A lot of our catalogue customers (schools, clinics, small labs) still send someone in a mask from room to room with a sprayer after hours. I'd like to sell them a robot that drives itself around and fills each room with disinfectant mist. Plan on 1,000 a year. It should carry 16 L of ready-diluted, water-based disinfectant and work five hours on a charge in normal use. The user sets the output, anywhere from 1 to 2.5 L an hour. Drops must stay under 10 µm so desks don't get wet, and the mist should leave at least 1.1 m up, in any direction.

These buildings are tight. Keep it within 420 mm wide, 700 long and 1.4 m tall, and let it turn on the spot in a 900 mm aisle. It has to do half a metre a second, climb a 1 in 12 ramp with a full load and cross 5 mm door strips. Two people lift it into a van, so 55 kg empty at most, and it should survive 3 g jolts on the road. It charges on the dock we already make: two sprung contacts, 107 and 129 mm above the floor and 100 mm out from the wall, 42 V at 4 A. Add a socket for our 5.5 x 2.1 mm charger plug too.

Caretakers will run it, so they need a screen, filling from a jug, and wet parts they can reach without tools for rinsing. One stuck part must not empty the load onto a classroom floor. If someone hits the emergency stop or the power fails, it stops within a quarter of a metre, and staff can still push it out of the way.

The designer's answer:

**What the brief asks of the machine**

Full, the robot weighs 49 kg + 16 kg = 65 kg. A 1 in 12 ramp pulls back with 65 × 9.81 × 0.083 = 53 N, and rolling resistance of 2 % adds 13 N. The wheels must therefore push with 66 N. The other hard cases are the 5 mm strip, the 3 g van ride and a leaking valve under 16 L.

**Making drops under 10 µm**

Fogging nozzles need a pump of about 70 bar and fine orifices that clog, and still give drops around 10 µm. Ultrasonic discs at 1.7 MHz give 0.34 × (8π × 0.072 / (1000 × (1.7 × 10⁶)²))^⅓ = 2.9 µm at no pressure. One module makes 750 mL/h, so three give 2.25 L/h and fall short. Four give 3 L/h.

**Keeping 38 mm over the discs**

The discs want a shallow, steady level. If they sat in the main tank, 16 L on a 355 mm square would stand about 130 mm deep and drown them. So a basin holds the discs, and a lift-off tank above feeds it.

A float on a 108 mm arm closes the tank's outlet 18 mm from the pivot. Each millimetre of rise adds about 0.06 N of lift, or 0.35 N at the pad. A full tank pushes on the pad with only 1.6 kPa × 92 mm² = 0.15 N.

The closed tank breathes through a pipe whose tip ends 8 mm above the working level. If the pad leaks, the rising liquid shuts that tip and suction holds the rest. An overflow 14 mm higher leads through a hose to the underside, where a tray fits. A spring valve closes the tank when it is lifted off.

**Six wheels, driven in the middle**

Driving at the rear needs fewer casters. With the axle 180 mm further back, though, the front corners sweep a 970 mm circle, too wide for the aisle. With the axle at mid-length the worst corner is the head's, and the circle is about 720 mm.

Four casters and two drive wheels need suspension. At the crest or foot of the ramp, the drive wheels must move up to 9.3 mm relative to the casters. They have 10 mm up and 15 mm down.

Two springs of 1.3 N/mm, compressed 34 mm, give 88 N. With about 32 N of wheel and carrier weight, each tyre presses with 120 N. The ramp then needs a grip of 66 / 240 = 0.28, or 0.41 with the wheels fully down.

**Drive torque and its path**

Each 165 mm wheel needs 33 N × 0.0825 m = 2.7 N m, and the hub motor is rated at 5 N m. Half a metre a second is 58 rpm of the available 180. An in-line gearmotor would have to fit in the 80 mm between tyre and battery well, so the motor goes in the wheel.

Its fixed axle is clamped in a 6061 carrier, which slides on two 12 mm hardened rods. The tyre runs 52 mm outboard of the rods, so its 120 N, or 146 N at full rise, tilts the carrier with up to 7.6 N m. Two ball bushings, each 57 mm long, take that: 3.8 N m apiece over some 30 mm is about 130 N on each ball set, rated at over 400 N.

**Seeing over 270° at shin height**

A lidar on the head would look over bins and chair legs. It sits in a slot in the nose instead, with its beam 232 mm up. The slot's rear walls run at 45° to each side and leave it 270°. A depth camera looks out below it. An ultrasonic ranger and a docking sensor cover the rear.

**Steel below, mouldings above**

The base carries everything and is mostly flat, so it is laser-cut and folded steel: a 5 mm plate under a welded 1.5 mm shell. This needs no large mould. It asks for inside bend radii of at least the thickness, and for wider holes at many of the pitches that run across bends or welds.

The atomizer needs sealed seats, a spout, float bearings and a chimney. Folded sheet would need many joints for these, and 1,000 a year justifies moulds. Its ABS walls are mostly 3 to 3.5 mm with 0.75° of draft. The tank's floor is a separate moulding, bonded into a groove with gap-filling adhesive.

Of the rest:
- Carriers are milled in one set-up; posts and spring seats are turned.
- The mist pipe is sawn from extruded PVC.
- Pads and rubber stops are die-cut.
- The rear frame is welded from 2 mm steel tube.

**Power, dock and stopping**

A 42 V charger suits ten lithium cells in series. Eight rows of 3.5 Ah cells make a 36 V, 28 Ah pack. It holds 1,008 Wh, charges at 4 A in just over 7 h and lies between the drives, 45 mm above the floor. A converter holds the mist modules at 36 V as the pack runs down.

Two brass strips at the rear meet the dock. The head reaches 66 mm further back than they do, which leaves 34 mm to the wall at first contact.

The stop button stands 23 mm proud of the head's roof, 1,055 mm above the floor, where a palm can hit it. Sunk in the rear panel, it would end 4.5 mm inside the face and need fingers. It opens the supply relays and shorts the motor phases, which brakes the wheels without power. A switch under the tail opens those shorts, so that staff can push the robot.

Motors, casters, bushings, battery, computer, wheel driver, sensors, display, blower and mist modules are bought.

**Cables**

Motor leads leave through the hollow axles with slack for the suspension and pass grommets in the plate and the tray. Head cables run inside the centre upright. The atomizer has one power plug and one signal plug. The steel shell would screen the Wi-Fi, so its antenna sits in the plastic head.

**Building and servicing it**

Casters, battery strap and posts go on the base plate, and the welded shell is lowered over them. Drives, battery and lidar go in from below and come out the same way. The electronics tray drops in from above, followed by top cover, deck, frame and head. The atomizer is plugged in and set down. Tank, pipe and nozzle lift off by hand.

**Check against the brief**

- 16 L: met, but the window shows only about the first 15 L. The strainer's floor marks full.
- Five hours: met in normal use, 1,008 / 145 W = 7.0 h with a new battery and 5.6 h with one aged to 80 %. Continuous full mist draws an estimated 179 W, so a new battery gives 1,008 / 179 = 5.6 h, to be measured. The well has no room to grow, and 2.6 Ah cells of the same size would hold only 749 Wh: 5.2 h of normal use when new, less than five with age, and 4.2 h of full mist. Once brakes and feed valve take their 16 W, five hours of normal use last until the pack has aged to 80 %, and full mist lasts 1,008 / (179 + 16) = 5.2 h when new. For the buyer: how many years must the five hours last? That sets when the pack is replaced.
- Output of 1 to 2.5 L/h: the modules are rated at 3 L/h, which leaves 0.5 L/h for mist that settles in pipe and elbow; what leaves the nozzle, and how low the knob can turn it, are to be tested.
- Drops: 2.9 µm calculated; to be tested with real disinfectants.
- Mist height and direction: met; the mouth is 1,225 mm up and turns all the way round by hand.
- Size: met, 366 wide, 615 long and 1,252 mm high.
- Turning in 900 mm: met, about 720 mm.
- Mass: met, 49 kg empty, which leaves 6 kg for brakes, feed valve and latches.
- Speed and ramp: met, 2.7 of 5 N m at each wheel, on any floor that gives the tyres a grip of 0.41.
- 5 mm strips: to be tested. Going forward, the rear casters carry an estimated 240 N when full and need a push of about 150 N. That asks a grip of 0.63 and 6.2 N m a wheel, within the 12 N m peak. Backing over a strip asks a grip of about 0.75. For floors that give less, larger casters or stiffer drive springs have to be worked out.
- 3 g in the van: missed for the atomizer, which only rests on the deck and must be strapped down or travel separately. Hand latches sized for 3 g must tie tank to housing and housing to deck; where they can pull on 3 to 3.5 mm of ABS without piercing the tank has to be worked out. The battery strap holds: 4.5 kg × 3 g = 132 N, spread over its 196 mm top, bends 40 × 2 mm of steel to 122 MPa at most, and DC01 yields at 140 or more. The rest is to be tested.
- Dock and charger plug: met; strips at 107 and 129 mm, and a 5.5 x 2.1 socket.
- Driving itself and filling a room: not shown. Sensors and computer are drawn; finding its way and the mist's spread are to be tested.
- Screen and jug filling: met, a 7 inch touch screen 976 mm up and a 60 mm strainer mouth 738 mm up.
- Rinsing without tools: met. The basin lies open once the tank is off. The tank's neck, about 65 mm wide, lets no hand in to wipe it, but water poured in and swilled round reaches every wall.
- Stuck valve: missed with the filling cover off, when only the float valve holds the tank; to be tested with it on. A second valve, shut by a spring and opened by power only while the basin's flood switch is dry, must go into the feed ahead of the float valve. Its place there, and a supply that parts when the tank is lifted off, have to be worked out.
- Stop within 0.25 m: on the level estimated at 0.12 m from 0.6 m/s, to be tested; missed on the ramp, where it goes on creeping.
- Pushing it away: met on the level, 2 % of 638 N = 13 N. On the ramp, with the shorts open, the full robot runs downhill with 53 − 13 = 40 N, so the brakes' hand release must spring back when let go.
- 1,000 a year: the processes suit it; not costed.

There is no holding brake. Stopped on a 1 in 12 ramp, the full robot creeps at an estimated 0.15 m/s, so it must be parked on the level. Each drive wheel needs a spring-applied brake that holds over 53 / 2 × 0.0825 = 2.2 N m and opens by hand for pushing; to keep the five hours with the pack aged to 80 %, brakes and feed valve together may draw 0.8 × 1,008 / 5 − 145 = 16 W on average. Where the brake fits beside the hub motor, and how a hand reaches its release, has to be worked out.

The model that follows has no brakes, feed valve or latches yet. They hold up its release.

design.py (build123d, millimetres) builds the pieces and their assembly, and ends with product, the parts list, where each made piece names the folder of its shop programs. Its other words: bodies: what moves as one, the first standing still; joins: how the copies of a body hold; joints: a tree, each at 0 in the pose drawn; holds_by: the pair that keeps a setting, or hand, or load; lifts_off: kept on by its weight, or free to be pulled out; flexible: thin and springy; stops: copies that meet at the end of a range; followers: pushed along until they touch; rolls: how it runs on the floor; springs: their two ends; cables: drawn only; order: each copy with the way it comes from, and how far; show: about six seconds of the product at work; along: threaded on before the wire is fixed; in_place: wound, tied or threaded where it sits; carries: the load of its use; yearly: how many are made in a year; spec: the ratings, loads, sizes and flows of such a product; drives: what moves each axis; tools: tool points with their payload. Part 1 of 4:

FILE: design.py
"""Mobile ultrasonic disinfection robot, 16 L: wheeled base, atomizer, rear frame and head."""
import math
from functools import cache

from build123d import *


CUT, KEEP = Mode.SUBTRACT, Mode.INTERSECT
UP, DOWN, LEFT, RIGHT, FORE, AFT = (0, 0, 1), (0, 0, -1), (-1, 0, 0), (1, 0, 0), (0, -1, 0), (0, 1, 0)


def pair(x, y):
    return [(-x, y), (x, y)]


def corners(dx, dy, x=0, y=0):
    return [(x + i * dx, y + j * dy) for j in (-1, 1) for i in (-1, 1)]


# Stock and holes
SKIN, SHEET, HEAVY, PLATE, PCB = 1.5, 2, 3, 5, 1.6
CLEAR = {3: 3.4, 4: 4.5, 5: 5.5, 6: 6.6}
WIDE = {4: 5, 5: 6.3}  # screw holes across bends and welds
CLINCH = {4: (5.4, 7.9), 5: (6.4, 8.7)}  # self-clinching nuts: shank, body
STANDOFF = {3: 4.2, 4: 7.1}  # self-clinching standoffs: shank
RIVET_NUT = {4: 6, 5: 7}  # flush rivet nuts: shank
PILOT = {2.9: 2.3, 3.5: 2.8}  # thread-forming screws in plastic
TAP_DRILL = {3: 2.5, 4: 3.3, 5: 4.2, 6: 5}
LEAD_IN, EDGE_BREAK = 0.8, 0.5
SHEET_BREAK = 0.3  # on the cut edges of sheets that a hand meets
BEVEL_R, CORNER_R, ROOT_R, STEP_R = 3, 1.5, 0.8, 0.5  # inside radii of mouldings: behind bevels, between walls, at ribs and bosses, in seats

# Shell; its panels share one origin, on the floor between the drive wheels
LENGTH, WIDTH = 540, 360
FRONT, REAR, SIDE = -LENGTH / 2, LENGTH / 2, WIDTH / 2
INSIDE = SIDE - SKIN
SHELL_Z, SLOT_LOW, SLOT_HIGH, COVER_Z, DECK_Z = 100, 206, 256, 356, 381
SHELL_TOP = COVER_Z - SHEET
NOSE_R, REAR_RETURN, TOP_FLANGE, REAR_FLANGE = 15, 15, 21, 30
SLOT_BACK, SLOT_TIP = -30, -168  # the slot's wall runs at 45 degrees between them
SLOT_FLAT = INSIDE + SLOT_TIP - SLOT_BACK
FRONT_WINDOW, FRONT_WINDOW_Z = (81, 30), 132
REAR_WINDOW, REAR_WINDOW_Z, PANE_LAP = (61, 44), 192, 5
HATCH, HATCH_Z = (192, 86), 297
HATCH_SCREWS = corners(91, 38)
VENT_D, VENT_PITCH, VENT_COUNT, VENT_DROP = 3, 5, (35, 5), 23
JACK_AT, POWER_AT, BUTTON_HOLE = (-75, 182), (-110, 182), 22.3  # IEC 60947-5-1 hole
TAB_W, TAB_Z = 120, 62
STRIP, STRIP_Z, STRIP_PITCH, STRIP_EDGE_R = (84, 12, 8), 118, 22, 3
STRIP_SCREW_X, TERMINAL_X, STRIP_TAP, STRIP_DRILL = 36, 26, 5.5, 6.3
LUG_WINDOW, LUG_WINDOW_X = (30, 8), 16  # in the insulator
LUG_T, LUG_L, LUG_D, WAVE_T = 0.8, 15, 4.6, 0.5  # ring terminal and its spring washer
PAD, PAD_PROUD, INSULATOR_X = (88, 16), 1, 51
SONAR_Z, SONAR_X, SONAR_D, SONAR_SCREW_X = 79, 15, 18, 31
SPEAKER_Z, SPEAKER_X, DOCK_SENSOR_DZ, WELD_BUSH = 231, 30, 33, 6
COVER_SCREW_X, COVER_SCREW_Y = 169, (-185, 90, 217)
DECK_SCREWS = [(x, y) for y in (-153, 228) for x in (-156, 0, 156)]
DECK_PLUG_AT, DECK_PLUG_D = (90, 364), 8
DECK_SLOT, DECK_SLOTS = (104, 4), pair(81, -136)
SOCKET_X, SOCKET_Y, PLUG_WAY, HAND_WAY = 25, -32, (80, 30), (130, 76)  # fingers have 29 all round each plug

# Chassis
PLATE_TOP = SHELL_Z + PLATE
WHEEL_D, WHEEL_W, TRACK = 165, 45, 286
AXLE_Z, AXLE_D, AXLE_FLATS, AXLE_END = WHEEL_D / 2, 16, 12, 64  # 6.5 inch hub motor
STATOR_SLOTS, MAGNETS, STATOR_R, STACK = 27, 30, 52, 22
TOOTH_W, TOOTH_ROOT_R, TOOTH_TIP_R = 5.5, 38, 50
MAGNET_R, YOKE_R = STATOR_R + 3.5, STATOR_R + 7  # N42SH magnets on a steel ring that returns their flux
GUIDE_X, GUIDE_Y, RISE, DROOP = 91, 58, 10, 15
ROD_D, SEAT_D, SEAT_T, BUMP_T = 12, 27, 3, 3
CARRIER, CARRIER_Z, CLAMP_PITCH, CLAMP_T = (50, 150, 30), 58, 36, 8
CARRIER_TOP = CARRIER_Z + CARRIER[2]
BUSH_D, BUSH_L, BUSH_FLANGE, BUSH_SCREWS, BUSH_SINK = 21, 57, (42, 27, 6), pair(16, 0), 4.1  # linear ball bushing LMHC12UU
BUSH_END, SPRING_Z = (BUSH_L - BUSH_FLANGE[2]) / 2, CARRIER_TOP + BUSH_FLANGE[2]
BAY_Y, HAT_Z, HAT_H, HAT_FOOT, BOLT_Y = 100, SHELL_Z - HEAVY, 60, 23, 113
HAT_X, HAT_BOLT_X = (-37, 27), (-23, 13)  # from the guide rods
ROD_Z0, ROD_Z1 = HAT_Z - HAT_H + HEAVY, HAT_Z + HAT_H - HEAVY
# 120 N on each tyre: full, the robot needs a grip of 0.42 to climb 8 degrees; empty, its nose stays down to 2.5 m/s2 (1.7 before the casters swing round)
SPRING = dict(wire=2, outer=26, active_coils=9, free_length=91, fitted_length=ROD_Z1 - SEAT_T - SPRING_Z)
GUARD_X, GUARD_H, GUARD_SCREW_X = (119, 176), 63, (132, 158)
CASTER_Y, CASTER_D, CASTER_W, TRAIL, FORK_D, CASTER_HOLES = 200, 65, 32, 22, 62, 52
CASTERS = corners(TRACK / 2, CASTER_Y)
BATTERY, WELL_W, WELL_H, WELL_LIP, FOAM, FOAM_FITTED = (70, 190, 150), 80, 60, 27, 4, 3
STRAP_W, STRAP_BOLT_X, WELL_BOLT_X = 40, 10, 26
BATTERY_Z = SHELL_Z - WELL_H + SHEET + FOAM_FITTED
BATTERY_TOP = BATTERY_Z + BATTERY[2]
BELLY_Y, BELLY_SCREWS = (130, 268), pair(71, 160) + pair(71, 245)
RELEASE_AT, RELEASE_D, RELEASE_L, RELEASE_BUSH, RELEASE_KEY = (228, 81), 30, 55, 8, 3  # brake release in the sensor cover's right wall
SHELL_SCREW_X, SHELL_SCREW_Y = 165, (140, 240)  # on both sides of each caster
POSTS, POST_D, TRAY_Z = pair(50, -134) + pair(98, 217), 12, 215
TRAY_X, TRAY_Y, TRAY_TOP = 145, (-143, 226), TRAY_Z + SHEET
PLATE_GROMMETS, TRAY_GROMMETS, LOOM_GROMMET, HOSE_GROMMET = pair(38, 150), pair(105, -25), (0, 150), (22, -142)
GROMMET_HOLE, GROMMET_WALL = 32, 3  # the bore of 26 passes a motor's plug, 23 across its corners
LIDAR_Y, LIDAR_Z, LIDAR_D, LIDAR_HOLE, LIDAR_BODY, LIDAR_SCREWS = -213, 165, 42, 60, 40, corners(33, 16)
CAMERA_WEB_Y, CAMERA_SCREW_X, LIDAR_FOOT_SCREWS = -245, 22, corners(52, 18, 0, -200)

# Electronics on the tray
DRIVER_AT, DRIVER, DRIVER_SCREWS = (0, -60), (150, 97, 31), corners(70, 30)
COMPUTER_AT, COMPUTER, COMPUTER_SCREWS = (-78, 82), (110, 100, 42), corners(40, 56)
CONVERTER_AT, CONVERTER, CONVERTER_SCREWS = (2, 60), (40, 100, 32), [(0, -61), (0, 61)]  # holds the mist modules at 36 V
COAX_JACK_AT, COAX_JACK_D, COAX_JACK_L = (24, 30), 6.35, 9  # RP-SMA antenna jack in the computer's rear wall
POWER_BOARD_AT, POWER_BOARD, MAIN_FUSE_AT = (82, 108), (110, 200), (38, 70)
MOTION_BOARD_AT, MOTION_BOARD = (-82, 179), (96, 60)
BOARD_INSET, BOARD_LIFT, BOARD_SPAN = 5, 10, 150
BOARD_Z = TRAY_Z + BOARD_LIFT
POWER_PLUGS = {"battery": (30, 88), "wheels": (30, -16), "atomizer": (45, -31), "dock": (4, 90), "charger": (-16, 90), "switch": (-34, 90), "stop": (46, 30),
               "head": (-46, 58), "motion": (-48, 22), "computer": (-44, -68), "lidar": (-44, -82), "enable": (-30, -92), "left phases": (1, -93), "right phases": (34, -93),
               "left release": (1, -80), "right release": (34, -80), "interlock": (-46, 45)}
MOTION_PLUGS = {"power": (41, 0), "wheels": (28, -23), "computer": (10, -23), "atomizer": (-8, -23), "sonar": (28, 23), "dock": (10, 23), "button": (-8, 23)}
MIST_PLUGS = {"power": (16, 10), "signal": (-16, 10), "knob": (0, -23), "lamp": (18, -23), "alarm": (-51, 23), "dry": (-58, 10), "flood": (58, 13), "blower": (-58, -3),
              "mist 1": (-28, 23), "mist 2": (28, 23), "mist 3": (-40, 23), "mist 4": (40, 23)}
DRIVER_PLUGS = {"signal": (-48, 30), "enable": (-20, 30), "power": (45, 30), "left": (-45, -10), "right": (45, -10), "left phases": (-20, -10), "right phases": (20, -10)}
CONVERTER_PLUGS = {"in": (0, 35), "out": (0, -35)}
COMPUTER_PORTS = dict(zip(("speaker", "depth camera", "lidar", "power", "motion", "top camera", "display", "touch"), [(x, y) for y in (-36, 36) for x in (-36, -12, 12, 36)]))

# Rear frame
TUBE_W, TUBE_D, TUBE_WALL, RAIL_H, FRAME_TOP, FRAME_R = 40, 30, 2, 25, 923, 30
FRAME_Y, BAR_Z, RAIL_SCREW_X, HEAD_SCREW_X = REAR - TUBE_D / 2, FRAME_TOP - TUBE_W, 28, 70
LOOM_HOLE, LOOM_SLOT = 25, (34, 20)  # bare holes into the centre upright, and the head grommet's slot: both pass an HDMI plug of 20 x 11
BAR_SLOT, BAR_SLOT_Z = (28, 7), 31
KERB_SLOT, KERB_WALL, KERB_H, RAIL_SLOT = (34, 16), 2, 10, (38, 20)  # the top cover's grommet stands up into the rail as a kerb
GASKET_T, GASKET_FITTED = 2, 1.4  # under the rail
RAIL_Z = COVER_Z + GASKET_FITTED
SLEEVE_D, SLEEVE_WALL, SLEEVE_HOLE, SLEEVE_L = 10, 2, 10.1, 27
CAP_ANGLE = 68
GUSSET = [(268, 366), (268, 457), (238, 457), (166, 397), (166, 366)]
GUSSET_SINK = 9  # countersink for ISO 10642 M4
GUSSET_FRAME_SCREWS = [(FRAME_Y, 443), (FRAME_Y, 380)]
GUSSET_DECK_SCREWS = [(209, 373.5), (175, 373.5)]  # under the deck's bend

# Head, from the middle of the frame's top face
HEAD_W, HEAD_H, HEAD_LOW, HEAD_HIGH, HEAD_R = 200, 109, (-94, 90), (-53, 27), 4
FACE, FACE_OPENING, FACE_RISE = (186, 104), (160, 88), 56
DISPLAY, DISPLAY_OPENING, DISPLAY_RISE, GLASS = (188, 107), (166, 97), 61, 1.5
HEAD_BOSSES = pair(89, -83) + pair(89, 74)
TURRET_Y, TURRET_D, TURRET_BORE, TURRET_H, TURRET_PCD, TURRET_WINDOW = -12, 68, 54, 53, 61, 64
TURRET_SCREWS = [(TURRET_PCD / 2 * math.cos(a), TURRET_PCD / 2 * math.sin(a)) for a in map(math.radians, (0, 120, 240))]
TURRET_TAP, TURRET_DRILL, TOP_CAMERA_X, TOP_CAMERA_LIFT = 7, 9, 17, 10
HEAD_BUTTON_X, STOP_X, MUSHROOM_D = -67, 67, 30  # the stop button stands proud on the roof, 18 from the turret
ANTENNA, ANTENNA_Z = (14, 50, 1), 68  # Wi-Fi dipole, upright inside the right wall, clear of the steel floor and both screens

# Atomizer, from the middle of its underside
ATOMIZER_Y, FOOT_H = 38, 5
ATOMIZER_Z = DECK_Z + FOOT_H
HALF, SEAM, TANK_TOP, WALL, DRAFT = 181, 141, 366, 3, 0.75  # draft on the walls
BEVEL, BILGE_R, BROW_R, REVEAL, REVEAL_DEPTH = 21, 40, 22, 2, 1
TANK_WALL, SKIRT, GLUE_GAP = 3.5, 2, 0.6  # the tank's wall steps down to a skirt at its floor
FEET = [(x, y) for y in (-147, 147) for x in (-132, 0, 132)] + pair(132, -25)
DOWELS, DOWEL_D = corners(70, 128) + [(0, 0)], 12
TOWERS, TOWER_D, TOWER_H = corners(112, 122), 22, 123
PANEL, KNOB_Z, PANEL_Y, KNOB_D, KNOB_H = (131, 91), 83, 0.7 - HALF, 47, 16
LEVEL_WINDOW, LEVEL_Z = (21, 119), 237
LID_X, LID_FRONT, LID_BORDER, GRIP_Y, GRIP_Z, LIP_Z = 134, -117, 12, 150, 309, 348
RIB_PITCH, RIB_DEPTH, COVER_T, FIELD_BACK = 24, 0.6, 2.5, 139
COVER_SEAT = TANK_TOP - COVER_T
PIPE_Y, PIPE_D, PIPE_WALL = 12, 70, 2
BAND_T, BAND_W, BAND_BACK = 2, 12, 14  # foam band behind each end of the pipe
PIPE_PLAY, BAND_ROOM = (0.45, 0.57), (1.25, 1.5)  # a side, inner and outer end: a pipe 0.5 over runs free in a socket 0.2 under
FILLER_AT, FILLER_D, FILLER_H, FILLER_PLAY, FULL_Z = (-80, 90), 71.5, 10, 0.4, 308  # neck under the filling cover; level of 16 L
FILLER_RING, FILLER_RING_Z, FILLER_GROOVE = (66, 3), -5.5, (66.5, 4)  # the cover's O-ring is squeezed 18 %
STRAINER_D, STRAINER_DROP = 63, 13
NOTCH_X, NOTCH, WELL_UNDER, WELL_DEPTH = -34, (46, 18), 13, 15  # the cover's finger notch
COLLAR_W, COLLAR_R, COLLAR_BAND, COLLAR_H, COLLAR_D, COLLAR_SEAT, SPIGOT_D = 118, 40, 12, 42, 87, 6, 76
ELBOW_Z, ELBOW_LEG, ELBOW_ANGLE, SOCKET_D, SOCKET_L = 802, 52, 45, 76, 35
BASIN_Z, BASIN_RIM, BASIN_FIT, PAN, PAN_Y, PAN_Z = 133, 152.9, WALL + 0.6, (200, 176), -12, 67
BASIN_TAPE = 3  # foam on the rim, which the tank squeezes to 2.1
RIM_FIT, RIM_WALL = SKIRT + 0.6, 2.8
MODULES, MODULE_SCREW_X, MODULE_D, MODULE_DROP = corners(32, 24, 0, PIPE_Y), 23, 26, 4
MODULE_Z, DISC_Z, O_RING, O_RING_Z = PAN_Z - MODULE_DROP, 5.4, (23, 2), 3  # the O-ring is squeezed 20 % across
SWITCHES = [(-80, -12), (-80, 36), (80, 14)]
AIR_AT, AIR_D, AIR_WALL, AIR_TOP, AIR_SOCKET, AIR_NIPPLE, FLOOD_Z = (62, -20), 12, 1, 354, 18, 12, 116  # the tank's only vent ends in the basin, 8 over the working level
DRAIN_AT, DRAIN_D, DRAIN_TAPER, SPOUT_Z = (80, -20), 20, 4.5, -13
STOPPER_L, STOPPER_IN, OVERFLOW_D, OVERFLOW_WALL, OVERFLOW_Z = 25, 15, 12, 1, 130
INLET_AT, INLET_D, TAIL_DROP = (DRAIN_AT[0], DRAIN_AT[1] + ATOMIZER_Y), 26.4, 17  # G3/4 drain elbow in the top cover
HOSE_D, HOSE_BORE, HOSE_START, HOSE_FALL, HOSE_R, HOSE_END_Z = 22, 16, 20, 10, 50, 85
BLOWER_Y, BLOWER_MOUTH, BLOWER_SCREW_Y = 118, (38, 24), 22
MIST_BOARD_AT, MIST_BOARD, MIST_BOARD_Z = (0, -121), (130, 60), 12
TANK_FLOOR_Z, CHIMNEY_D, FLOOR_RIB_X, FLOOR_RIB_Y = 169, 90, (76, 128), (-140, -105, 140)
KEYS, KEY_L, KEY_TOP = [(FLOOR_RIB_X[1], -162), (-FLOOR_RIB_X[1], 150)], 34, 166  # turned any other way, the tank stands 10 proud on these
VALVE_X, VALVE_Y, VALVE_LIFT, STEM_D, STEM_CHAMFER, VALVE_HUB = -58, -65, 2, 4, 0.3, 6
OUTLET_Z, OUTLET_BORE, OUTLET_LIP, FLOAT_PAD = 146, 9.6, 0.6, (15, 3)
PIVOT_X, PIVOT_Z, FLOAT_ARM, FLOAT, FLOAT_R, FLOAT_DEPTH, FLOAT_WALL, FLOAT_SWING = -76, 134, 108, (110, 56), 12, 38, 2.2, 6.5
VALVE_ARM, FINGER = VALVE_X - PIVOT_X, OUTLET_Z - PIVOT_Z


def float_down(x, z):
    """The height, x from the pivot, of the float's face z when the float lies on its rest."""
    swing = math.radians(FLOAT_SWING)
    return round(PIVOT_Z + z / math.cos(swing) - x * math.tan(swing), 1)


STEM_TIP = float_down(VALVE_ARM - STEM_D / 2 + STEM_CHAMFER, FINGER)
CLIP_Z, CLIP_T = STEM_TIP + 1, 0.6
VALVE_SPRING = dict(wire=0.4, outer=6, active_coils=14, free_length=26, fitted_length=TANK_FLOOR_Z - VALVE_HUB - CLIP_Z - CLIP_T)
VALVE_BEAD = 1  # raised seat
VALVE_SEAL_Z = TANK_FLOOR_Z + WALL + VALVE_BEAD + VALVE_LIFT
LAMP_AT, LAMP_BACK = (48, KNOB_Z + 28), 2.75  # low-liquid lamp behind the smoked knob panel
CLIPS, CLIP_EYE = pair(121, -50), (9, 4)  # strain reliefs of the two plug leads


def level(z):
    return Plane.XY.offset(z)


def across(y):
    """Sketches in x and z; extrudes toward the front."""
    return Plane.XZ.offset(-y)


def along(x):
    """Sketches in y and z; extrudes to the right."""
    return Plane.YZ.offset(x)


def at(x, y, z, way=UP):
    """A place whose z points the given way."""
    return Plane((x, y, z), x_dir=AFT if way[0] else RIGHT, z_dir=way).location


def circles(plane, d, spots=((0, 0),), bore=0):
    with BuildSketch(plane) as sketch:
        with Locations(*spots):
            Circle(d / 2)
            if bore:
                Circle(bore / 2, mode=CUT)
    return sketch.sketch


def oblongs(plane, w, h, r=0, spots=((0, 0),)):
    """Rectangles with corners of radius r; at half the width they are slots."""
    with BuildSketch(plane) as sketch:
        with Locations(*spots):
            if 2 * r >= min(w, h):
                SlotOverall(max(w, h), min(w, h), rotation=90 * (h > w))
            elif r:
                RectangleRounded(w, h, r)
            else:
                Rectangle(w, h)
    return sketch.sketch


def outline(plane, points):
    """A polygon; a third number rounds that corner."""
    flat = [p[:2] for p in points]
    if sum(a[0] * b[1] - a[1] * b[0] for a, b in zip(flat, flat[1:] + flat[:1])) < 0:
        flat.reverse()
    with BuildSketch(plane) as sketch:
        Polygon(*flat, align=None)
        for u, v, radius in (p for p in points if len(p) > 2):
            fillet(sketch.vertices().sort_by_distance((u, v, 0))[0], radius)
    return sketch.sketch


def between(plane, u0, u1, v0, v1):
    return outline(plane, [(u0, v0), (u1, v0), (u1, v1), (u0, v1)])


def mirrored(points):
    """The right half of an outline, followed by its left half."""
    return points + [(-p[0], *p[1:]) for p in reversed(points)]


def bent(plane, path, t, radius=None):
    """The section of a strip t thick that lies left of the path; inside radius t unless given."""
    radius, path = radius or t, [Vector(p) for p in path]
    ways = [(b - a).normalized() for a, b in zip(path, path[1:])]
    near, far = [], []
    for p, a, b in zip(path, ways[:1] + ways, ways + ways[-1:]):
        q, turn = p + Vector(-a.Y - b.Y, a.X + b.X) * (t / (1 + a.dot(b))), a.cross(b).Z
        near.append((p.X, p.Y, radius + t * (turn > 0)) if a is not b else (p.X, p.Y))
        far.append((q.X, q.Y, radius + t * (turn < 0)) if a is not b else (q.X, q.Y))
    return outline(plane, near + far[::-1])


def hexagon(plane, flats):
    with BuildSketch(plane) as sketch:
        RegularPolygon(flats / 2, 6, major_radius=False)
    return sketch.sketch


def turned(*points):
    """A half section (radius, z) to revolve about z."""
    return outline(Plane.XZ, list(points))


def board_holes(size, x=0, y=0):
    """One in each corner, and a middle pair on a long board."""
    u, v = (side / 2 - BOARD_INSET for side in size)
    return corners(u, v, x, y) + [(x - u, y), (x + u, y)] * (2 * v > BOARD_SPAN)


def loom_slot(plane, grow=0, spot=(0, 0), size=LOOM_SLOT):
    w, h = (side + 2 * grow for side in size)
    return oblongs(plane, w, h, h / 2, [spot])


def lean(height, angle=DRAFT):
    return abs(height) * math.tan(math.radians(angle))


def roots(builder, z):
    """The edges round all that stands on the level face at that height."""
    return [edge for face in builder.faces().filter_by_position(Axis.Z, z - 0.01, z + 0.01) for wire in face.inner_wires() for edge in wire.edges()]


def rims(builder, *heights):
    """The level edges that the last feature left at these heights."""
    return [edge for edge in builder.edges(Select.LAST) if any(all(abs((edge @ u).Z - z) < 0.01 for u in (0, 0.5, 1)) for z in heights)]


# ---------------------------------------------------------------- chassis

HAT_BOLTS = [p for x in HAT_BOLT_X for p in corners(GUIDE_X + x, BOLT_Y)]
STRAP_BOLTS, WELL_BOLTS = corners(STRAP_BOLT_X, BOLT_Y), corners(WELL_BOLT_X, BOLT_Y)
GUARD_SCREWS = [p for x in GUARD_SCREW_X for p in corners(x, BOLT_Y)]
CASTER_SCREWS = [p for x, y in CASTERS for p in corners(CASTER_HOLES / 2, CASTER_HOLES / 2, x, y)]
SHELL_SCREWS = [p for y in SHELL_SCREW_Y for p in corners(SHELL_SCREW_X, y)]
PLATE_TAPS = HAT_BOLTS + STRAP_BOLTS + WELL_BOLTS + GUARD_SCREWS + CASTER_SCREWS + BELLY_SCREWS + LIDAR_FOOT_SCREWS


def make_base_plate():
    x, y, notch = INSIDE - 1, REAR - SKIN - 1, TAB_W / 2 - 1
    with BuildPart() as plate:
        extrude(outline(level(0), mirrored([(43, LIDAR_Y + 33, 3), (43, -y, 2), (x, -y, NOSE_R - 2.5), (x, y, 3), (notch, y, 2), (notch, y - 36, 5)])), PLATE)
        extrude(oblongs(level(0), 107, WHEEL_D + 11, 6, pair(116.5, 0)), PLATE, mode=CUT)  # wheel bays
        extrude(oblongs(level(0), HAT_X[1] - HAT_X[0] + 3, 2 * BAY_Y + 8, 3, pair(GUIDE_X + sum(HAT_X) / 2, 0)), PLATE, mode=CUT)  # each drive drops out whole
        extrude(oblongs(level(0), BATTERY[0] + 4, BATTERY[1] + 4, 3), PLATE, mode=CUT)  # battery bay
        extrude(circles(level(0), GROMMET_HOLE, [*PLATE_GROMMETS, HOSE_GROMMET]), PLATE, mode=CUT)
        extrude(circles(level(0), WIDE[5], SHELL_SCREWS), PLATE, mode=CUT)
        extrude(circles(level(0), CLEAR[5], POSTS), PLATE, mode=CUT)
        extrude(circles(level(0), 5, PLATE_TAPS), PLATE, mode=CUT)
    return plate.part


def hat(plane, height, t):
    """A hat section over the wheel and battery bays, with its feet on z = 0."""
    wall, toe = BAY_Y - t, BAY_Y + HAT_FOOT
    return bent(plane, [(-toe, 0), (-wall, 0), (-wall, height - t), (wall, height - t), (wall, 0), (toe, 0)], t)


def make_suspension_bracket():
    with BuildPart() as bracket:
        extrude(hat(along(HAT_X[0]), HAT_H, HEAVY), HAT_X[1] - HAT_X[0])
        extrude(circles(level(0), WIDE[5], [(x, y) for x in HAT_BOLT_X for y in (-BOLT_Y, BOLT_Y)]), HEAVY, mode=CUT)
        extrude(circles(level(HAT_H), CLEAR[6], [(0, -GUIDE_Y), (0, GUIDE_Y)]), -HEAVY, mode=CUT)
    return bracket.part


PILLAR_TAP, PILLAR_DRILL = 12, 16


def make_pillar(d, length, thread):
    """A round bar, chamfered and tapped at both ends."""
    with BuildPart() as pillar:
        extrude(circles(level(0), d), length)
        chamfer(pillar.edges().filter_by(GeomType.CIRCLE), LEAD_IN)
        for z, way in ((0, 1), (length, -1)):
            extrude(circles(level(z), thread), way * PILLAR_TAP, mode=CUT)
            extrude(circles(level(z), TAP_DRILL[thread]), way * PILLAR_DRILL, mode=CUT)
    return pillar.part


def make_guide_rod():
    return make_pillar(ROD_D, ROD_Z1 - ROD_Z0, 6)


def make_tray_post():
    return make_pillar(POST_D, TRAY_Z - PLATE_TOP, 5)


CLAMP_SCREWS, CLAMP_TAP, CLAMP_DRILL = corners(CLAMP_PITCH / 2, CLAMP_PITCH / 2), 16, 19
AXLE_SLOT_W, AXLE_SLOT_DEPTH = AXLE_D + 0.2, CARRIER_TOP - AXLE_Z + AXLE_FLATS / 2
FLANGE_SCREWS, FLANGE_TAP, FLANGE_DRILL = [(x, y) for y in (-GUIDE_Y, GUIDE_Y) for x, _ in BUSH_SCREWS], 10, 13


def make_wheel_carrier():
    w, length, h = CARRIER
    with BuildPart() as carrier:
        extrude(oblongs(level(0), w, length), h)
        extrude(circles(level(0), BUSH_D, [(0, -GUIDE_Y), (0, GUIDE_Y)]), h, mode=CUT)
        chamfer(carrier.edges().filter_by(GeomType.CIRCLE).group_by(Axis.Z)[-1], EDGE_BREAK)
        extrude(oblongs(level(h), w, AXLE_SLOT_W), -AXLE_SLOT_DEPTH, mode=CUT)
        extrude(circles(level(h), 6, CLAMP_SCREWS), -CLAMP_TAP, mode=CUT)
        extrude(circles(level(h), TAP_DRILL[6], CLAMP_SCREWS), -CLAMP_DRILL, mode=CUT)
        extrude(circles(level(h), 4, FLANGE_SCREWS), -FLANGE_TAP, mode=CUT)
        extrude(circles(level(h), TAP_DRILL[4], FLANGE_SCREWS), -FLANGE_DRILL, mode=CUT)
    return carrier.part


def make_axle_clamp():
    with BuildPart() as clamp:
        extrude(oblongs(level(0), CARRIER[0] + 4, CLAMP_PITCH + 20, 4), CLAMP_T)
        extrude(circles(level(0), CLEAR[6], CLAMP_SCREWS), CLAMP_T, mode=CUT)
    return clamp.part


SEAT_L, SEAT_BORE = ROD_Z1 - SPRING_Z - BUSH_END - BUMP_T - RISE, ROD_D + 0.2


def make_spring_seat():
    """Centres the spring's upper end; its spigot ends the wheel's rise."""
    with BuildPart() as seat:
        extrude(circles(level(0), BUSH_D), SEAT_L)
        chamfer(seat.edges().group_by(Axis.Z)[-1], LEAD_IN)
        extrude(circles(level(0), SEAT_D), SEAT_T)
        extrude(circles(level(0), SEAT_BORE), SEAT_L, mode=CUT)
    return seat.part


def make_ring(outer, bore, t):
    with BuildPart() as ring:
        extrude(circles(level(0), outer, bore=bore), t)
    return ring.part


def make_flat(w, h, r, t):
    with BuildPart() as flat:
        extrude(oblongs(level(0), w, h, r), t)
    return flat.part


def make_bump_stop():
    return make_ring(BUSH_D + 0.5, ROD_D - 0.4, BUMP_T)


def make_droop_stop():
    return make_ring(SEAT_D + 5, ROD_D - 0.4, BUMP_T)


def make_suspension_spring():
    return make_ring(SPRING["outer"], SPRING["outer"] - 2 * SPRING["wire"], SPRING["fitted_length"])


def make_wheel_guard():
    x0, x1 = GUARD_X
    tab = x1 - 3 * SHEET - x0
    with BuildPart() as guard:
        extrude(bent(level(-GUARD_H), [(x0, -BAY_Y), (x1, -BAY_Y), (x1, BAY_Y), (x0, BAY_Y)], SHEET), GUARD_H)
        extrude(between(level(0), x0, x0 + tab + SHEET, -BAY_Y, BAY_Y), -3 * SHEET, mode=CUT)
        foot = extrude(bent(along(x0), [(BAY_Y, -10), (BAY_Y, -SHEET), (BAY_Y + HAT_FOOT, -SHEET)], SHEET), tab)
        mirror(foot, Plane.XZ)
        extrude(circles(level(0), CLEAR[5], GUARD_SCREWS), -SHEET, mode=CUT)
    return guard.part


def make_battery_well():
    lip = WELL_W / 2
    with BuildPart() as well:
        extrude(hat(along(0), WELL_H, SHEET), lip - 2 * SHEET, both=True)
        extrude(bent(across(0), mirrored([(lip, WELL_H - WELL_LIP), (lip, WELL_H)]), SHEET), BAY_Y - 10, both=True)
        extrude(circles(level(0), WIDE[5], WELL_BOLTS + STRAP_BOLTS), SHEET, mode=CUT)
    return well.part


def make_battery_strap():
    with BuildPart() as strap:
        extrude(hat(along(0), BATTERY_TOP + FOAM_FITTED + SHEET - PLATE_TOP, SHEET), STRAP_W / 2, both=True)
        extrude(circles(level(0), WIDE[5], STRAP_BOLTS), SHEET, mode=CUT)
    return strap.part


def make_battery_pad():
    return make_flat(STRAP_W - 2, BATTERY[1] - 10, 3, FOAM)


def make_battery_end_pad():
    return make_flat(STRAP_W - 2, 40, 3, FOAM)


def make_battery_side_pad():
    return make_flat(BATTERY[1] - 20, 16, 3, FOAM)


def make_sensor_cover():
    x, depth = TAB_W / 2, TAB_Z - SHELL_Z
    wall = Plane((x, RELEASE_AT[0], RELEASE_AT[1] - SHELL_Z), AFT, RIGHT)
    with BuildPart() as cover:
        extrude(bent(across(BELLY_Y[1]), [(-x - 20, -SKIN), (-x, -SKIN), (-x, depth), (x, depth), (x, -SKIN), (x + 20, -SKIN)], SKIN), BELLY_Y[1] - BELLY_Y[0])
        extrude(circles(level(0), CLEAR[5], BELLY_SCREWS), -SKIN, mode=CUT)
        extrude(circles(wall, BUTTON_HOLE), -SKIN, mode=CUT)  # keyed hole of the brake release
        extrude(between(wall, 0, BUTTON_HOLE / 2 + 1.8, -RELEASE_KEY / 2 - 0.2, RELEASE_KEY / 2 + 0.2), -SKIN, mode=CUT)
    return cover.part


def make_lidar_bracket():
    """Screwed under the base plate, so that lidar and depth camera drop out with it."""
    shelf, eye, heel = LIDAR_Z - SHELL_Z, FRONT_WINDOW_Z - SHELL_Z, LIDAR_Y + 41
    with BuildPart() as bracket:
        extrude(bent(along(0), [(LIDAR_Y + 30, shelf), (CAMERA_WEB_Y, shelf), (CAMERA_WEB_Y, -HEAVY), (heel, -HEAVY)], HEAVY), 41, both=True)
        extrude(outline(level(0), mirrored([(61, CAMERA_WEB_Y + 18, 4), (61, heel, 4)])), -HEAVY)
        extrude(circles(level(0), CLEAR[5], LIDAR_FOOT_SCREWS), -HEAVY, mode=CUT)
        extrude(circles(across(CAMERA_WEB_Y), CLEAR[3], pair(CAMERA_SCREW_X, eye)), -HEAVY, mode=CUT)
        extrude(circles(across(CAMERA_WEB_Y), 16, [(0, eye)]), -HEAVY, mode=CUT)
        extrude(circles(level(shelf), 3, [(x, y + LIDAR_Y) for x, y in LIDAR_SCREWS]), -HEAVY, mode=CUT)
    return bracket.part


UNIT_SCREWS = [(x + u, y + v) for (x, y), spots in ((DRIVER_AT, DRIVER_SCREWS), (COMPUTER_AT, COMPUTER_SCREWS), (CONVERTER_AT, CONVERTER_SCREWS)) for u, v in spots]
BOARD_SCREWS = board_holes(POWER_BOARD, *POWER_BOARD_AT) + board_holes(MOTION_BOARD, *MOTION_BOARD_AT)


def make_electronics_tray():
    x, (y0, y1) = TRAY_X - 2 * SHEET, TRAY_Y
    shoulder = y0 + x - 57
    with BuildPart() as tray:
        extrude(outline(level(0), mirrored([(38, y0 + 26, 5), (38, y0, 3), (57, y0), (x, shoulder), (x, y1)])), SHEET)
        extrude(bent(across(y1), [(-TRAY_X, 16), (-TRAY_X, 0), (TRAY_X, 0), (TRAY_X, 16)], SHEET), y1 - shoulder - 8)
        extrude(circles(level(0), CLEAR[5], POSTS), SHEET, mode=CUT)
        extrude(circles(level(0), CLINCH[4][0], UNIT_SCREWS), SHEET, mode=CUT)
        extrude(circles(level(0), STANDOFF[3], BOARD_SCREWS), SHEET, mode=CUT)
        extrude(circles(level(0), GROMMET_HOLE, [*TRAY_GROMMETS, LOOM_GROMMET]), SHEET, mode=CUT)
    return tray.part


def make_board(size):
    with BuildPart() as board:
        extrude(oblongs(level(0), *size, 3), PCB)
        extrude(circles(level(0), 3.2, board_holes(size)), PCB, mode=CUT)
    return board.part


def make_power_board():
    with BuildPart() as board:
        add(make_board(POWER_BOARD))
        extrude(circles(level(0), 2.4, [MAIN_FUSE_AT]), PCB, mode=CUT)  # peg of the fuse holder
    return board.part


def make_motion_board():
    return make_board(MOTION_BOARD)


def make_mist_board():
    return make_board(MIST_BOARD)


# ---------------------------------------------------------------- shell and deck

COVER_SCREWS = [p for y in COVER_SCREW_Y for p in pair(COVER_SCREW_X, y)]
STRIPS = [(0, -STRIP_PITCH / 2), (0, STRIP_PITCH / 2)]


def make_right_panel():
    back, nose = REAR - REAR_RETURN, FRONT + NOSE_R
    y0, y1 = FRONT + TOP_FLANGE + 2, REAR - REAR_FLANGE - 2
    with BuildPart() as panel:
        extrude(outline(along(INSIDE), [(nose, SHELL_Z), (back, SHELL_Z), (back, SHELL_TOP), (FRONT, SHELL_TOP, 2 * SKIN), (FRONT, SLOT_HIGH, 2 * SKIN),
                                        (SLOT_BACK, SLOT_HIGH, 2 * SKIN), (SLOT_BACK, SLOT_LOW, 2 * SKIN), (nose, SLOT_LOW)]), SKIN)
        extrude(between(along(INSIDE), y0 - SKIN, y1 + SKIN, SHELL_TOP - 4, SHELL_TOP), SKIN, mode=CUT)  # bend reliefs
        extrude(bent(across(y1), [(SIDE, SHELL_TOP - 10), (SIDE, SHELL_TOP), (SIDE - TOP_FLANGE, SHELL_TOP)], SKIN), y1 - y0)
        extrude(circles(level(SHELL_TOP), CLINCH[4][0], COVER_SCREWS), -SKIN, mode=CUT)
    return panel.part


def make_left_panel():
    with BuildPart() as panel:
        mirror(make_right_panel(), Plane.YZ)
    return panel.part


def make_rear_panel():
    face, flange = across(REAR), SIDE - 3 * SKIN
    with BuildPart() as panel:
        extrude(bent(level(SHELL_Z), mirrored([(SIDE, REAR - REAR_RETURN), (SIDE, REAR)]), SKIN), SHELL_TOP - SHELL_Z)
        extrude(between(face, -flange - SKIN, flange + SKIN, SHELL_TOP - 4, SHELL_TOP), SKIN, mode=CUT)  # bend reliefs
        extrude(bent(along(0), [(REAR, SHELL_TOP - 10), (REAR, SHELL_TOP), (REAR - REAR_FLANGE, SHELL_TOP)], SKIN), flange, both=True)
        extrude(outline(face, mirrored([(TAB_W / 2, TAB_Z, 2), (TAB_W / 2, SHELL_Z)])), SKIN)
        extrude(oblongs(face, HATCH[0] + 1.5, HATCH[1] + 1.5, 2.5, [(0, HATCH_Z)]), SKIN, mode=CUT)
        extrude(oblongs(face, *REAR_WINDOW, 1, [(0, REAR_WINDOW_Z)]), SKIN, mode=CUT)
        extrude(oblongs(face, PAD[0] + 0.8, PAD[1] + 0.8, 9, [(0, STRIP_Z + z) for _, z in STRIPS]), SKIN, mode=CUT)
        for d, spots in ((8.3, [JACK_AT]), (BUTTON_HOLE, [POWER_AT]), (SONAR_D + 0.8, pair(SONAR_X, SONAR_Z))):
            extrude(circles(face, d, spots), SKIN, mode=CUT)
        extrude(circles(level(SHELL_TOP), CLINCH[5][0], pair(RAIL_SCREW_X, FRAME_Y)), -SKIN, mode=CUT)
        extrude(oblongs(level(SHELL_TOP), RAIL_SLOT[0], 35, 6, [(0, FRAME_Y - 8)]), -SKIN, mode=CUT)  # way for the head's cables
    return panel.part


def make_lower_nose():
    with BuildPart() as nose:
        extrude(bent(level(SHELL_Z), mirrored([(-SIDE, FRONT + 2 * NOSE_R), (-SIDE, FRONT)]), SKIN, NOSE_R - SKIN), SLOT_LOW - SHELL_Z)
        split(bisect_by=across(FRONT + NOSE_R))
        extrude(oblongs(across(FRONT), *FRONT_WINDOW, 1, [(0, FRONT_WINDOW_Z)]), -SKIN, mode=CUT)
    return nose.part


def make_upper_nose():
    with BuildPart() as nose:
        extrude(bent(along(0), [(FRONT + TOP_FLANGE, SHELL_TOP), (FRONT, SHELL_TOP), (FRONT, SLOT_HIGH), (SLOT_BACK - 2, SLOT_HIGH)], SKIN), INSIDE, both=True)
        extrude(outline(level(SLOT_HIGH), mirrored([(SLOT_FLAT, SLOT_TIP, 2 * SKIN), (INSIDE, SLOT_BACK)])), SKIN, mode=CUT)
    return nose.part


def make_slot_floor():
    with BuildPart() as floor:
        extrude(outline(level(0), mirrored([(INSIDE, FRONT + SKIN, NOSE_R - SKIN), (INSIDE, SLOT_BACK - 2), (INSIDE - 2, SLOT_BACK - 2), (SLOT_FLAT, SLOT_TIP, 2 * SKIN)])), SKIN)
        extrude(circles(level(0), LIDAR_HOLE, [(0, LIDAR_Y)]), SKIN, mode=CUT)
    return floor.part


def make_slot_wall():
    sound = [(5 * i, SPEAKER_Z + 5 * j) for i in range(-3, 4) for j in range(-2, 3)]
    with BuildPart() as wall:
        extrude(bent(level(SLOT_LOW - SKIN), mirrored([(-INSIDE, SLOT_BACK), (-SLOT_FLAT, SLOT_TIP)]), SKIN), SLOT_HIGH - SLOT_LOW + 2 * SKIN)
        extrude(circles(across(SLOT_TIP), 2.5, sound), -SKIN, mode=CUT)
    return wall.part


def make_shell_bracket():
    x = INSIDE - SHELL_SCREW_X
    with BuildPart() as bracket:
        extrude(bent(across(0), [(-11, 0), (x, 0), (x, 30)], SHEET), 11, both=True)
        extrude(circles(level(0), CLINCH[5][0]), SHEET, mode=CUT)
    return bracket.part


def make_hatch_frame():
    with BuildPart() as frame:
        extrude(oblongs(level(0), HATCH[0] + 20, HATCH[1] + 20, 4), HEAVY)
        extrude(oblongs(level(0), HATCH[0] - 14, HATCH[1] - 14, 10), HEAVY, mode=CUT)
        extrude(circles(level(0), 3, HATCH_SCREWS), HEAVY, mode=CUT)
    return frame.part


def make_hatch():
    with BuildPart() as hatch:
        with BuildSketch():
            RectangleRounded(*HATCH, 2)
            with Locations(*HATCH_SCREWS):
                Circle(CLEAR[3] / 2, mode=CUT)
            with Locations((0, -VENT_DROP)), GridLocations(VENT_PITCH, VENT_PITCH, *VENT_COUNT):
                Circle(VENT_D / 2, mode=CUT)
        extrude(amount=SKIN)
    return hatch.part


PAD_H = WELD_BUSH + SKIN + PAD_PROUD
INSULATOR_T = 2.5


def make_contact_insulator():
    """Two cored pads reach through the rear panel; the strips sit on them. Each lug lies on its strip's bare back, in a window."""
    with BuildPart() as insulator:
        extrude(oblongs(level(0), 2 * INSULATOR_X + 11, STRIP_PITCH + PAD[1] + 6, 4), -INSULATOR_T)
        extrude(oblongs(level(0), PAD[0] + 0.3, PAD[1] + 0.3, 9, STRIPS), PAD_H, taper=1)
        fillet(rims(insulator, 0), CORNER_R)
        extrude(oblongs(level(-INSULATOR_T), PAD[0] - 4.2, PAD[1] - 4.2, 9, STRIPS), PAD_H, taper=1, mode=CUT)
        fillet(rims(insulator, -INSULATOR_T, PAD_H - INSULATOR_T), CORNER_R)
        extrude(circles(level(0), CLEAR[3], corners(STRIP_SCREW_X, STRIP_PITCH / 2) + pair(INSULATOR_X, 0)), PAD_H, both=True, mode=CUT)
        extrude(oblongs(level(PAD_H), *LUG_WINDOW, 3, [(LUG_WINDOW_X, y) for _, y in STRIPS]), -INSULATOR_T, mode=CUT)
    return insulator.part


STRIP_HOLES = pair(STRIP_SCREW_X, 0) + [(TERMINAL_X, 0)]


def make_charging_strip():
    with BuildPart() as strip:
        extrude(oblongs(level(0), *STRIP[:2], 6), STRIP[2])
        fillet(strip.edges().group_by(Axis.Z)[-1], STRIP_EDGE_R)
        extrude(circles(level(0), 3, STRIP_HOLES), STRIP_TAP, mode=CUT)
        extrude(circles(level(0), TAP_DRILL[3], STRIP_HOLES), STRIP_DRILL, mode=CUT)
    return strip.part


def make_front_window():
    return make_flat(FRONT_WINDOW[0] + 2 * PANE_LAP, FRONT_WINDOW[1] + 2 * PANE_LAP, 2, GLASS)


def make_rear_window():
    return make_flat(REAR_WINDOW[0] + 2 * PANE_LAP, REAR_WINDOW[1] + 2 * PANE_LAP, 2, GLASS)


def make_top_cover():
    with BuildPart() as cover:
        extrude(outline(level(0), mirrored([(SIDE, FRONT, 1), (SIDE, REAR, 2 * SKIN)])), SHEET)
        for d, spots in ((WIDE[4], COVER_SCREWS), (STANDOFF[4], DECK_SCREWS), (WIDE[5], pair(RAIL_SCREW_X, FRAME_Y)), (INLET_D + 0.4, [INLET_AT]), (16.3, pair(SOCKET_X, SOCKET_Y))):
            extrude(circles(level(0), d, spots), SHEET, mode=CUT)
        extrude(loom_slot(level(0), 0, (0, FRAME_Y), KERB_SLOT), SHEET, mode=CUT)
    return cover.part


def make_deck():
    h, y0, y1, bend = DECK_Z - COVER_Z, SLOT_TIP, REAR - TUBE_D - 0.5, 2 * SHEET
    with BuildPart() as deck:
        extrude(bent(along(0), [(y1, 0), (y1, h), (y0, h), (y0, 0)], SHEET), SIDE - bend, both=True)
        extrude(bent(across(y1 - bend), mirrored([(SIDE, 0), (SIDE, h)]), SHEET), y1 - y0 - 2 * bend)
        for x in (-SIDE, SIDE - SHEET):  # the flanges run on to close the corners
            extrude(between(along(x), y0, y1, 0, h - bend - 1), SHEET)
        for y in (y0 + SHEET, y1):
            extrude(between(across(y), SHEET + 0.2 - SIDE, SIDE - SHEET - 0.2, 0, h - bend - 1), SHEET)
        extrude(circles(level(h), CLEAR[4], DECK_SCREWS), -SHEET, mode=CUT)
        extrude(circles(level(h), DOWEL_D + 0.6, [(x, y + ATOMIZER_Y) for x, y in DOWELS]), -SHEET, mode=CUT)
        extrude(oblongs(level(h), *HAND_WAY, 20, [(0, SOCKET_Y)]), -SHEET, mode=CUT)
        extrude(oblongs(level(h), *DECK_SLOT, 2, DECK_SLOTS), -SHEET, mode=CUT)
        extrude(circles(level(h), INLET_D + 2.6, [INLET_AT]), -SHEET, mode=CUT)
        extrude(circles(along(0), RIVET_NUT[4], [(y, z - COVER_Z) for y, z in GUSSET_DECK_SCREWS]), SIDE, both=True, mode=CUT)
        extrude(oblongs(along(0), 8, 16, 2, [(COVER_SCREW_Y[2], 0)]), SIDE, both=True, mode=CUT)  # drains
        extrude(circles(along(-SIDE), DECK_PLUG_D, [(DECK_PLUG_AT[0], DECK_PLUG_AT[1] - COVER_Z)]), SHEET, mode=CUT)
    return deck.part


# ---------------------------------------------------------------- rear frame and head

def tube(plane, w, h):
    with BuildSketch(plane) as section:
        RectangleRounded(w, h, TUBE_WALL)
        Rectangle(w - 2 * TUBE_WALL, h - 2 * TUBE_WALL, mode=CUT)
    return section.sketch


def make_outer_upright():
    with BuildPart() as upright:
        extrude(tube(level(0), TUBE_W, TUBE_D), BAR_Z - COVER_Z)
        extrude(circles(along(TUBE_W / 2), RIVET_NUT[4], [(0, z - COVER_Z) for _, z in GUSSET_FRAME_SCREWS]), -TUBE_WALL, mode=CUT)
    return upright.part


def make_centre_upright():
    with BuildPart() as upright:
        extrude(tube(level(0), TUBE_D, TUBE_D), BAR_Z - RAIL_Z - RAIL_H)
    return upright.part

def make_bottom_rail():
    with BuildPart() as rail:
        extrude(tube(along(0), TUBE_D, RAIL_H), SIDE - TUBE_W, both=True)
        extrude(circles(level(0), LOOM_HOLE), RAIL_H, mode=CUT)
        extrude(loom_slot(level(0), size=RAIL_SLOT), -RAIL_H, mode=CUT)
        extrude(circles(level(0), SLEEVE_HOLE, pair(RAIL_SCREW_X, 0)), RAIL_H, both=True, mode=CUT)
    return rail.part


def make_rail_sleeve():
    """Stands on the top cover, level with the uprights' feet: it bears its screw and sets the gasket's squeeze."""
    return make_ring(SLEEVE_D, SLEEVE_D - 2 * SLEEVE_WALL, SLEEVE_L)


def make_rail_gasket():
    """Self-adhesive closed-cell EPDM, squeezed 30 %: it seals round the cables' slot and both screws, and turns spills to the deck's drains."""
    with BuildPart() as gasket:
        extrude(oblongs(level(0), 2 * (SIDE - TUBE_W) - 1, TUBE_D - 2, 1), GASKET_T)
        extrude(loom_slot(level(0), size=RAIL_SLOT), GASKET_T, mode=CUT)
        extrude(circles(level(0), SLEEVE_D, pair(RAIL_SCREW_X, 0)), GASKET_T, mode=CUT)
    return gasket.part


def make_top_bar():
    z = TUBE_W / 2
    with BuildPart() as bar:
        extrude(tube(along(0), TUBE_D, TUBE_W), SIDE, both=True)
        extrude(outline(across(0), mirrored([(SIDE, -z), (SIDE, z, FRAME_R)])), TUBE_D, both=True, mode=KEEP)
        extrude(circles(level(0), LOOM_HOLE), -TUBE_W, mode=CUT)
        extrude(loom_slot(level(0)), TUBE_W, mode=CUT)
        extrude(circles(level(z), RIVET_NUT[5], pair(HEAD_SCREW_X, 0)), -TUBE_WALL, mode=CUT)
        extrude(oblongs(across(TUBE_D / 2), *BAR_SLOT, 4, [(0, BAR_SLOT_Z - z)]), TUBE_WALL, mode=CUT)
    return bar.part


def make_corner_cap():
    """Closes the top bar's rounded end between its side walls; the origin is the arc's centre."""
    section = (FRAME_R - TUBE_WALL, FRAME_R, TUBE_WALL - TUBE_D / 2 + 0.1, TUBE_D / 2 - TUBE_WALL - 0.1)
    with BuildPart() as cap:
        revolve(between(level(0), *section), Axis((0, 0, 0), FORE), CAP_ANGLE)
        extrude(between(level(0), *section), FRAME_R + TUBE_WALL - TUBE_W)
    return cap.part


GUSSET_SCREWS = GUSSET_FRAME_SCREWS + GUSSET_DECK_SCREWS


def make_right_foot_bracket():
    with BuildPart() as bracket:
        extrude(outline(along(0), [(y, z, 2) for y, z in GUSSET]), HEAVY)
        with Locations(along(HEAVY)), Locations(*GUSSET_SCREWS):
            CounterSinkHole(CLEAR[4] / 2, GUSSET_SINK / 2, counter_sink_angle=90)
    return bracket.part


def make_left_foot_bracket():
    with BuildPart() as bracket:
        mirror(make_right_foot_bracket(), Plane.YZ)
    return bracket.part


def head_slope(end, rise):
    """The plane of the head's front (0) or rear (1) face, centred so far up the slope."""
    way = Vector(0, HEAD_HIGH[end] - HEAD_LOW[end], HEAD_H).normalized()
    side = Vector(LEFT if end else RIGHT)
    return Plane(Vector(0, HEAD_LOW[end], 0) + way * rise, side, side.cross(way))


FACE_PLANE, DISPLAY_PLANE = head_slope(0, FACE_RISE), head_slope(1, DISPLAY_RISE)


def head_section(z, inset):
    """Left, right, front and rear of the head at that height, so far inside its skin."""
    x = HEAD_W / 2 + lean(HEAD_H - z) - inset
    slopes = [(high - low) / HEAD_H for low, high in zip(HEAD_LOW, HEAD_HIGH)]
    return (-x, x, *(low + slope * z + way * inset * math.hypot(1, slope) for low, slope, way in zip(HEAD_LOW, slopes, (1, -1))))


@cache
def head_form(inset):
    with BuildPart() as form:
        loft([between(level(z), *head_section(z, inset)) for z in (0, HEAD_H - inset)], ruled=True)
        fillet(form.edges().filter_by_position(Axis.Z, 1, HEAD_H + 1), HEAD_R - inset)
    return form.part


def make_head_housing():
    roof = level(HEAD_H).shift_origin((0, TURRET_Y, HEAD_H))
    with BuildPart() as bosses:
        extrude(circles(level(SHEET), 7, HEAD_BOSSES), 40, taper=-0.5)
        add(head_form(WALL - 0.5), mode=KEEP)
    with BuildPart() as housing:
        add(head_form(0))
        add(head_form(WALL), mode=CUT)
        add(bosses.part)
        extrude(circles(level(SHEET), PILOT[3.5] + 0.1, HEAD_BOSSES), 18, taper=0.6, mode=CUT)
        for plane, pane, opening in ((FACE_PLANE, FACE, FACE_OPENING), (DISPLAY_PLANE, DISPLAY, DISPLAY_OPENING)):
            rebate, out = oblongs(plane.offset(-GLASS), pane[0] + 1, pane[1] + 1, 5.5), (0, plane.z_dir.Y, 0)
            extrude(rebate, GLASS, mode=CUT)
            extrude(rebate, 2 * WALL, dir=out, mode=CUT)  # a level sill, along the slide
            extrude(oblongs(plane.offset(-WALL), *opening, 2), 2 * WALL, dir=out, mode=CUT)
        extrude(circles(roof, TURRET_BORE - 0.4, bore=TURRET_BORE - 4), 1.5)  # pilot of the turret
        extrude(circles(roof, 6.4, pair(TOP_CAMERA_X, 0)), TOP_CAMERA_LIFT, taper=1)
        extrude(circles(roof, PILOT[2.9], pair(TOP_CAMERA_X, 0)), TOP_CAMERA_LIFT, mode=CUT)
        for d, spots in ((CLEAR[3], TURRET_SCREWS), (20, [(0, 0)]), (19.2, [(HEAD_BUTTON_X, 0)]), (BUTTON_HOLE, [(STOP_X, 0)])):
            extrude(circles(roof, d, spots), -WALL, mode=CUT)
    return housing.part


def make_head_floor():
    _, x, y0, y1 = head_section(SHEET, WALL + 0.4)
    with BuildPart() as floor:
        extrude(outline(level(0), mirrored([(x, y0, 2), (x, y1, 2)])), SHEET)
        for d, spots in ((4, HEAD_BOSSES), (CLEAR[5], pair(HEAD_SCREW_X, 0))):
            extrude(circles(level(0), d, spots), SHEET, mode=CUT)
        extrude(loom_slot(level(0)), SHEET, mode=CUT)
    return floor.part


def make_face_panel():
    return make_flat(*FACE, 5, GLASS)


def make_camera_turret():
    with BuildPart() as turret:
        extrude(circles(level(0), TURRET_D), TURRET_H)
        chamfer(turret.edges().group_by(Axis.Z)[-1], EDGE_BREAK)
        extrude(circles(level(0), TURRET_BORE), TURRET_H, mode=CUT)
        extrude(circles(level(TURRET_H), TURRET_WINDOW), -GLASS, mode=CUT)
        extrude(circles(level(0), 3, TURRET_SCREWS), TURRET_TAP, mode=CUT)
        extrude(circles(level(0), TAP_DRILL[3], TURRET_SCREWS), TURRET_DRILL, mode=CUT)
    return turret.part


def make_turret_window():
    return make_ring(TURRET_WINDOW - 0.5, 0, GLASS)


# ---------------------------------------------------------------- atomizer

def half_at(z, inset=0):
    """Half the atomizer's width at that height: it is widest at the seam."""
    return HALF - inset - lean(z - SEAM)


def bevel_at(inset):
    return BEVEL - inset * (2 - math.sqrt(2))


def octagon(z, inset, r=BEVEL_R):
    half, bevel = half_at(z, inset), bevel_at(inset)
    return outline(level(z), mirrored([(half - bevel, -half, r), (half, bevel - half, r), (half, half - bevel, r), (half - bevel, half, r)]))


def off_seam(builder):
    """All edges but those round the opening at the seam."""
    return [edge for edge in builder.edges() if abs(edge.center().Z - SEAM) > 1]


@cache
def housing_form(inset):
    low, high = half_at(inset, inset), half_at(SEAM, inset)
    with BuildPart() as form:
        extrude(outline(across(0), mirrored([(low, inset, BILGE_R - inset), (high, SEAM)])), HALF + 1, both=True)
        extrude(outline(along(0), mirrored([(low, inset), (high, SEAM)])), HALF + 1, both=True, mode=KEEP)
        ends = form.faces().sort_by(Axis.Y)
        chamfer((ends[0].edges() + ends[-1].edges()).filter_by_position(Axis.Z, -1, SEAM - 1), bevel_at(inset))
    return form.part


def make_atomizer_housing():
    panel, bosses, plugs = across(PANEL_Y), board_holes(MIST_BOARD, *MIST_BOARD_AT) + CLIPS, [(0, SOCKET_Y - ATOMIZER_Y)]
    with BuildPart() as room:
        add(housing_form(WALL))
        fillet(off_seam(room), BEVEL_R)
    with BuildPart() as housing:
        add(housing_form(0))
        extrude(oblongs(panel, PANEL[0] + 6, PANEL[1] + 6, 5, [(0, KNOB_Z)]), GLASS, both=True)  # bezel of the knob panel
        extrude(oblongs(panel, PANEL[0] + 0.8, PANEL[1] + 0.8, 2.4, [(0, KNOB_Z)]), GLASS, mode=CUT)
        add(room.part, mode=CUT)
        extrude(circles(panel, 7.2, [(0, KNOB_Z)]), -2 * WALL, mode=CUT)
        extrude(circles(panel, 5.1, [LAMP_AT]), -2 * WALL, mode=CUT)
        extrude(circles(level(WALL), TOWER_D, TOWERS), TOWER_H - WALL, taper=1)  # screw towers under the basin
        fillet(rims(housing, WALL), CORNER_R)
        extrude(circles(level(0), TOWER_D - 5, TOWERS), TOWER_H - WALL, taper=1, mode=CUT)
        fillet(rims(housing, 0, TOWER_H - WALL), CORNER_R)
        extrude(circles(level(TOWER_H), 4, TOWERS), -WALL, mode=CUT)
        extrude(circles(level(0), DOWEL_D, DOWELS), -14, taper=2)
        fillet(rims(housing, 0), CORNER_R)
        extrude(circles(level(WALL), DOWEL_D - 4.8, DOWELS), -14.5, taper=2, mode=CUT)
        fillet(housing.edges(Select.LAST).filter_by(GeomType.CIRCLE), CORNER_R)
        extrude(circles(level(WALL), 6.4, bosses), MIST_BOARD_Z - WALL, taper=1)
        fillet(rims(housing, WALL), ROOT_R)
        extrude(circles(level(WALL), PILOT[2.9], bosses), MIST_BOARD_Z, mode=CUT)
        extrude(oblongs(level(0), 5, 44, 2.5, [(10 * i, BLOWER_Y - 12) for i in range(-5, 6)]), WALL, mode=CUT)  # air inlet
        extrude(oblongs(level(WALL), PLUG_WAY[0] + 5, PLUG_WAY[1] + 5, 18, plugs), 6, taper=1)  # kerb round the plugs
        fillet(rims(housing, WALL), CORNER_R)
        extrude(oblongs(level(0), *PLUG_WAY, 15, plugs), WALL + 6, taper=-1, mode=CUT)
        extrude(circles(level(0), 17, [DRAIN_AT]), WALL, mode=CUT)
    return housing.part


def make_knob_panel():
    with BuildPart() as panel:
        extrude(oblongs(level(0), *PANEL, 2), GLASS)
        extrude(circles(level(0), 20), GLASS, mode=CUT)
    return panel.part


def flatted(plane, d):
    """The section of a 6 mm potentiometer shaft with its flat, at that diameter."""
    with BuildSketch(plane) as section:
        Circle(d / 2)
        with Locations((0, d - 1.5)):
            Rectangle(d, d, mode=CUT)
    return section.sketch


def make_knob():
    roof = KNOB_H - 2.8
    with BuildPart() as knob:
        revolve(turned((0, 0), (KNOB_D / 2, 0), (KNOB_D / 2 - 0.5, KNOB_H - 1.5), (KNOB_D / 2 - 3, KNOB_H), (0, KNOB_H)))
        extrude(circles(level(0), KNOB_D - 5), roof, taper=1.5, mode=CUT)
        fillet(rims(knob, roof), CORNER_R)
        extrude(circles(level(3), 10), KNOB_H - 5, taper=-1)
        fillet(rims(knob, roof), ROOT_R)
        extrude(flatted(level(3), 6.18), KNOB_H - 5.8, taper=0.6, mode=CUT)
        extrude(oblongs(level(3), 14, 1.4), 8, taper=1, mode=CUT)  # the slit hub springs onto the shaft
        extrude(oblongs(level(KNOB_H), 1.6, 17, 0.8, [(0, -10.5)]), -0.6, mode=CUT)  # pointer
        extrude(circles(level(KNOB_H), KNOB_D - 8, bore=KNOB_D - 10), -0.6, mode=CUT)  # ring round the face
    return knob.part


MODULE_SCREWS = [(x + u, y) for x, y in MODULES for u in (-MODULE_SCREW_X, MODULE_SCREW_X)]
BLOWER_SCREWS = [(0, BLOWER_Y - BLOWER_SCREW_Y), (0, BLOWER_Y + BLOWER_SCREW_Y)]
PAN_FLOOR, BASIN_TOP, RISER_H, SKIRT_Z = PAN_Z + WALL, BASIN_Z + WALL, 10, SEAM + REVEAL
STOPPER_Z = PAN_FLOOR - STOPPER_IN
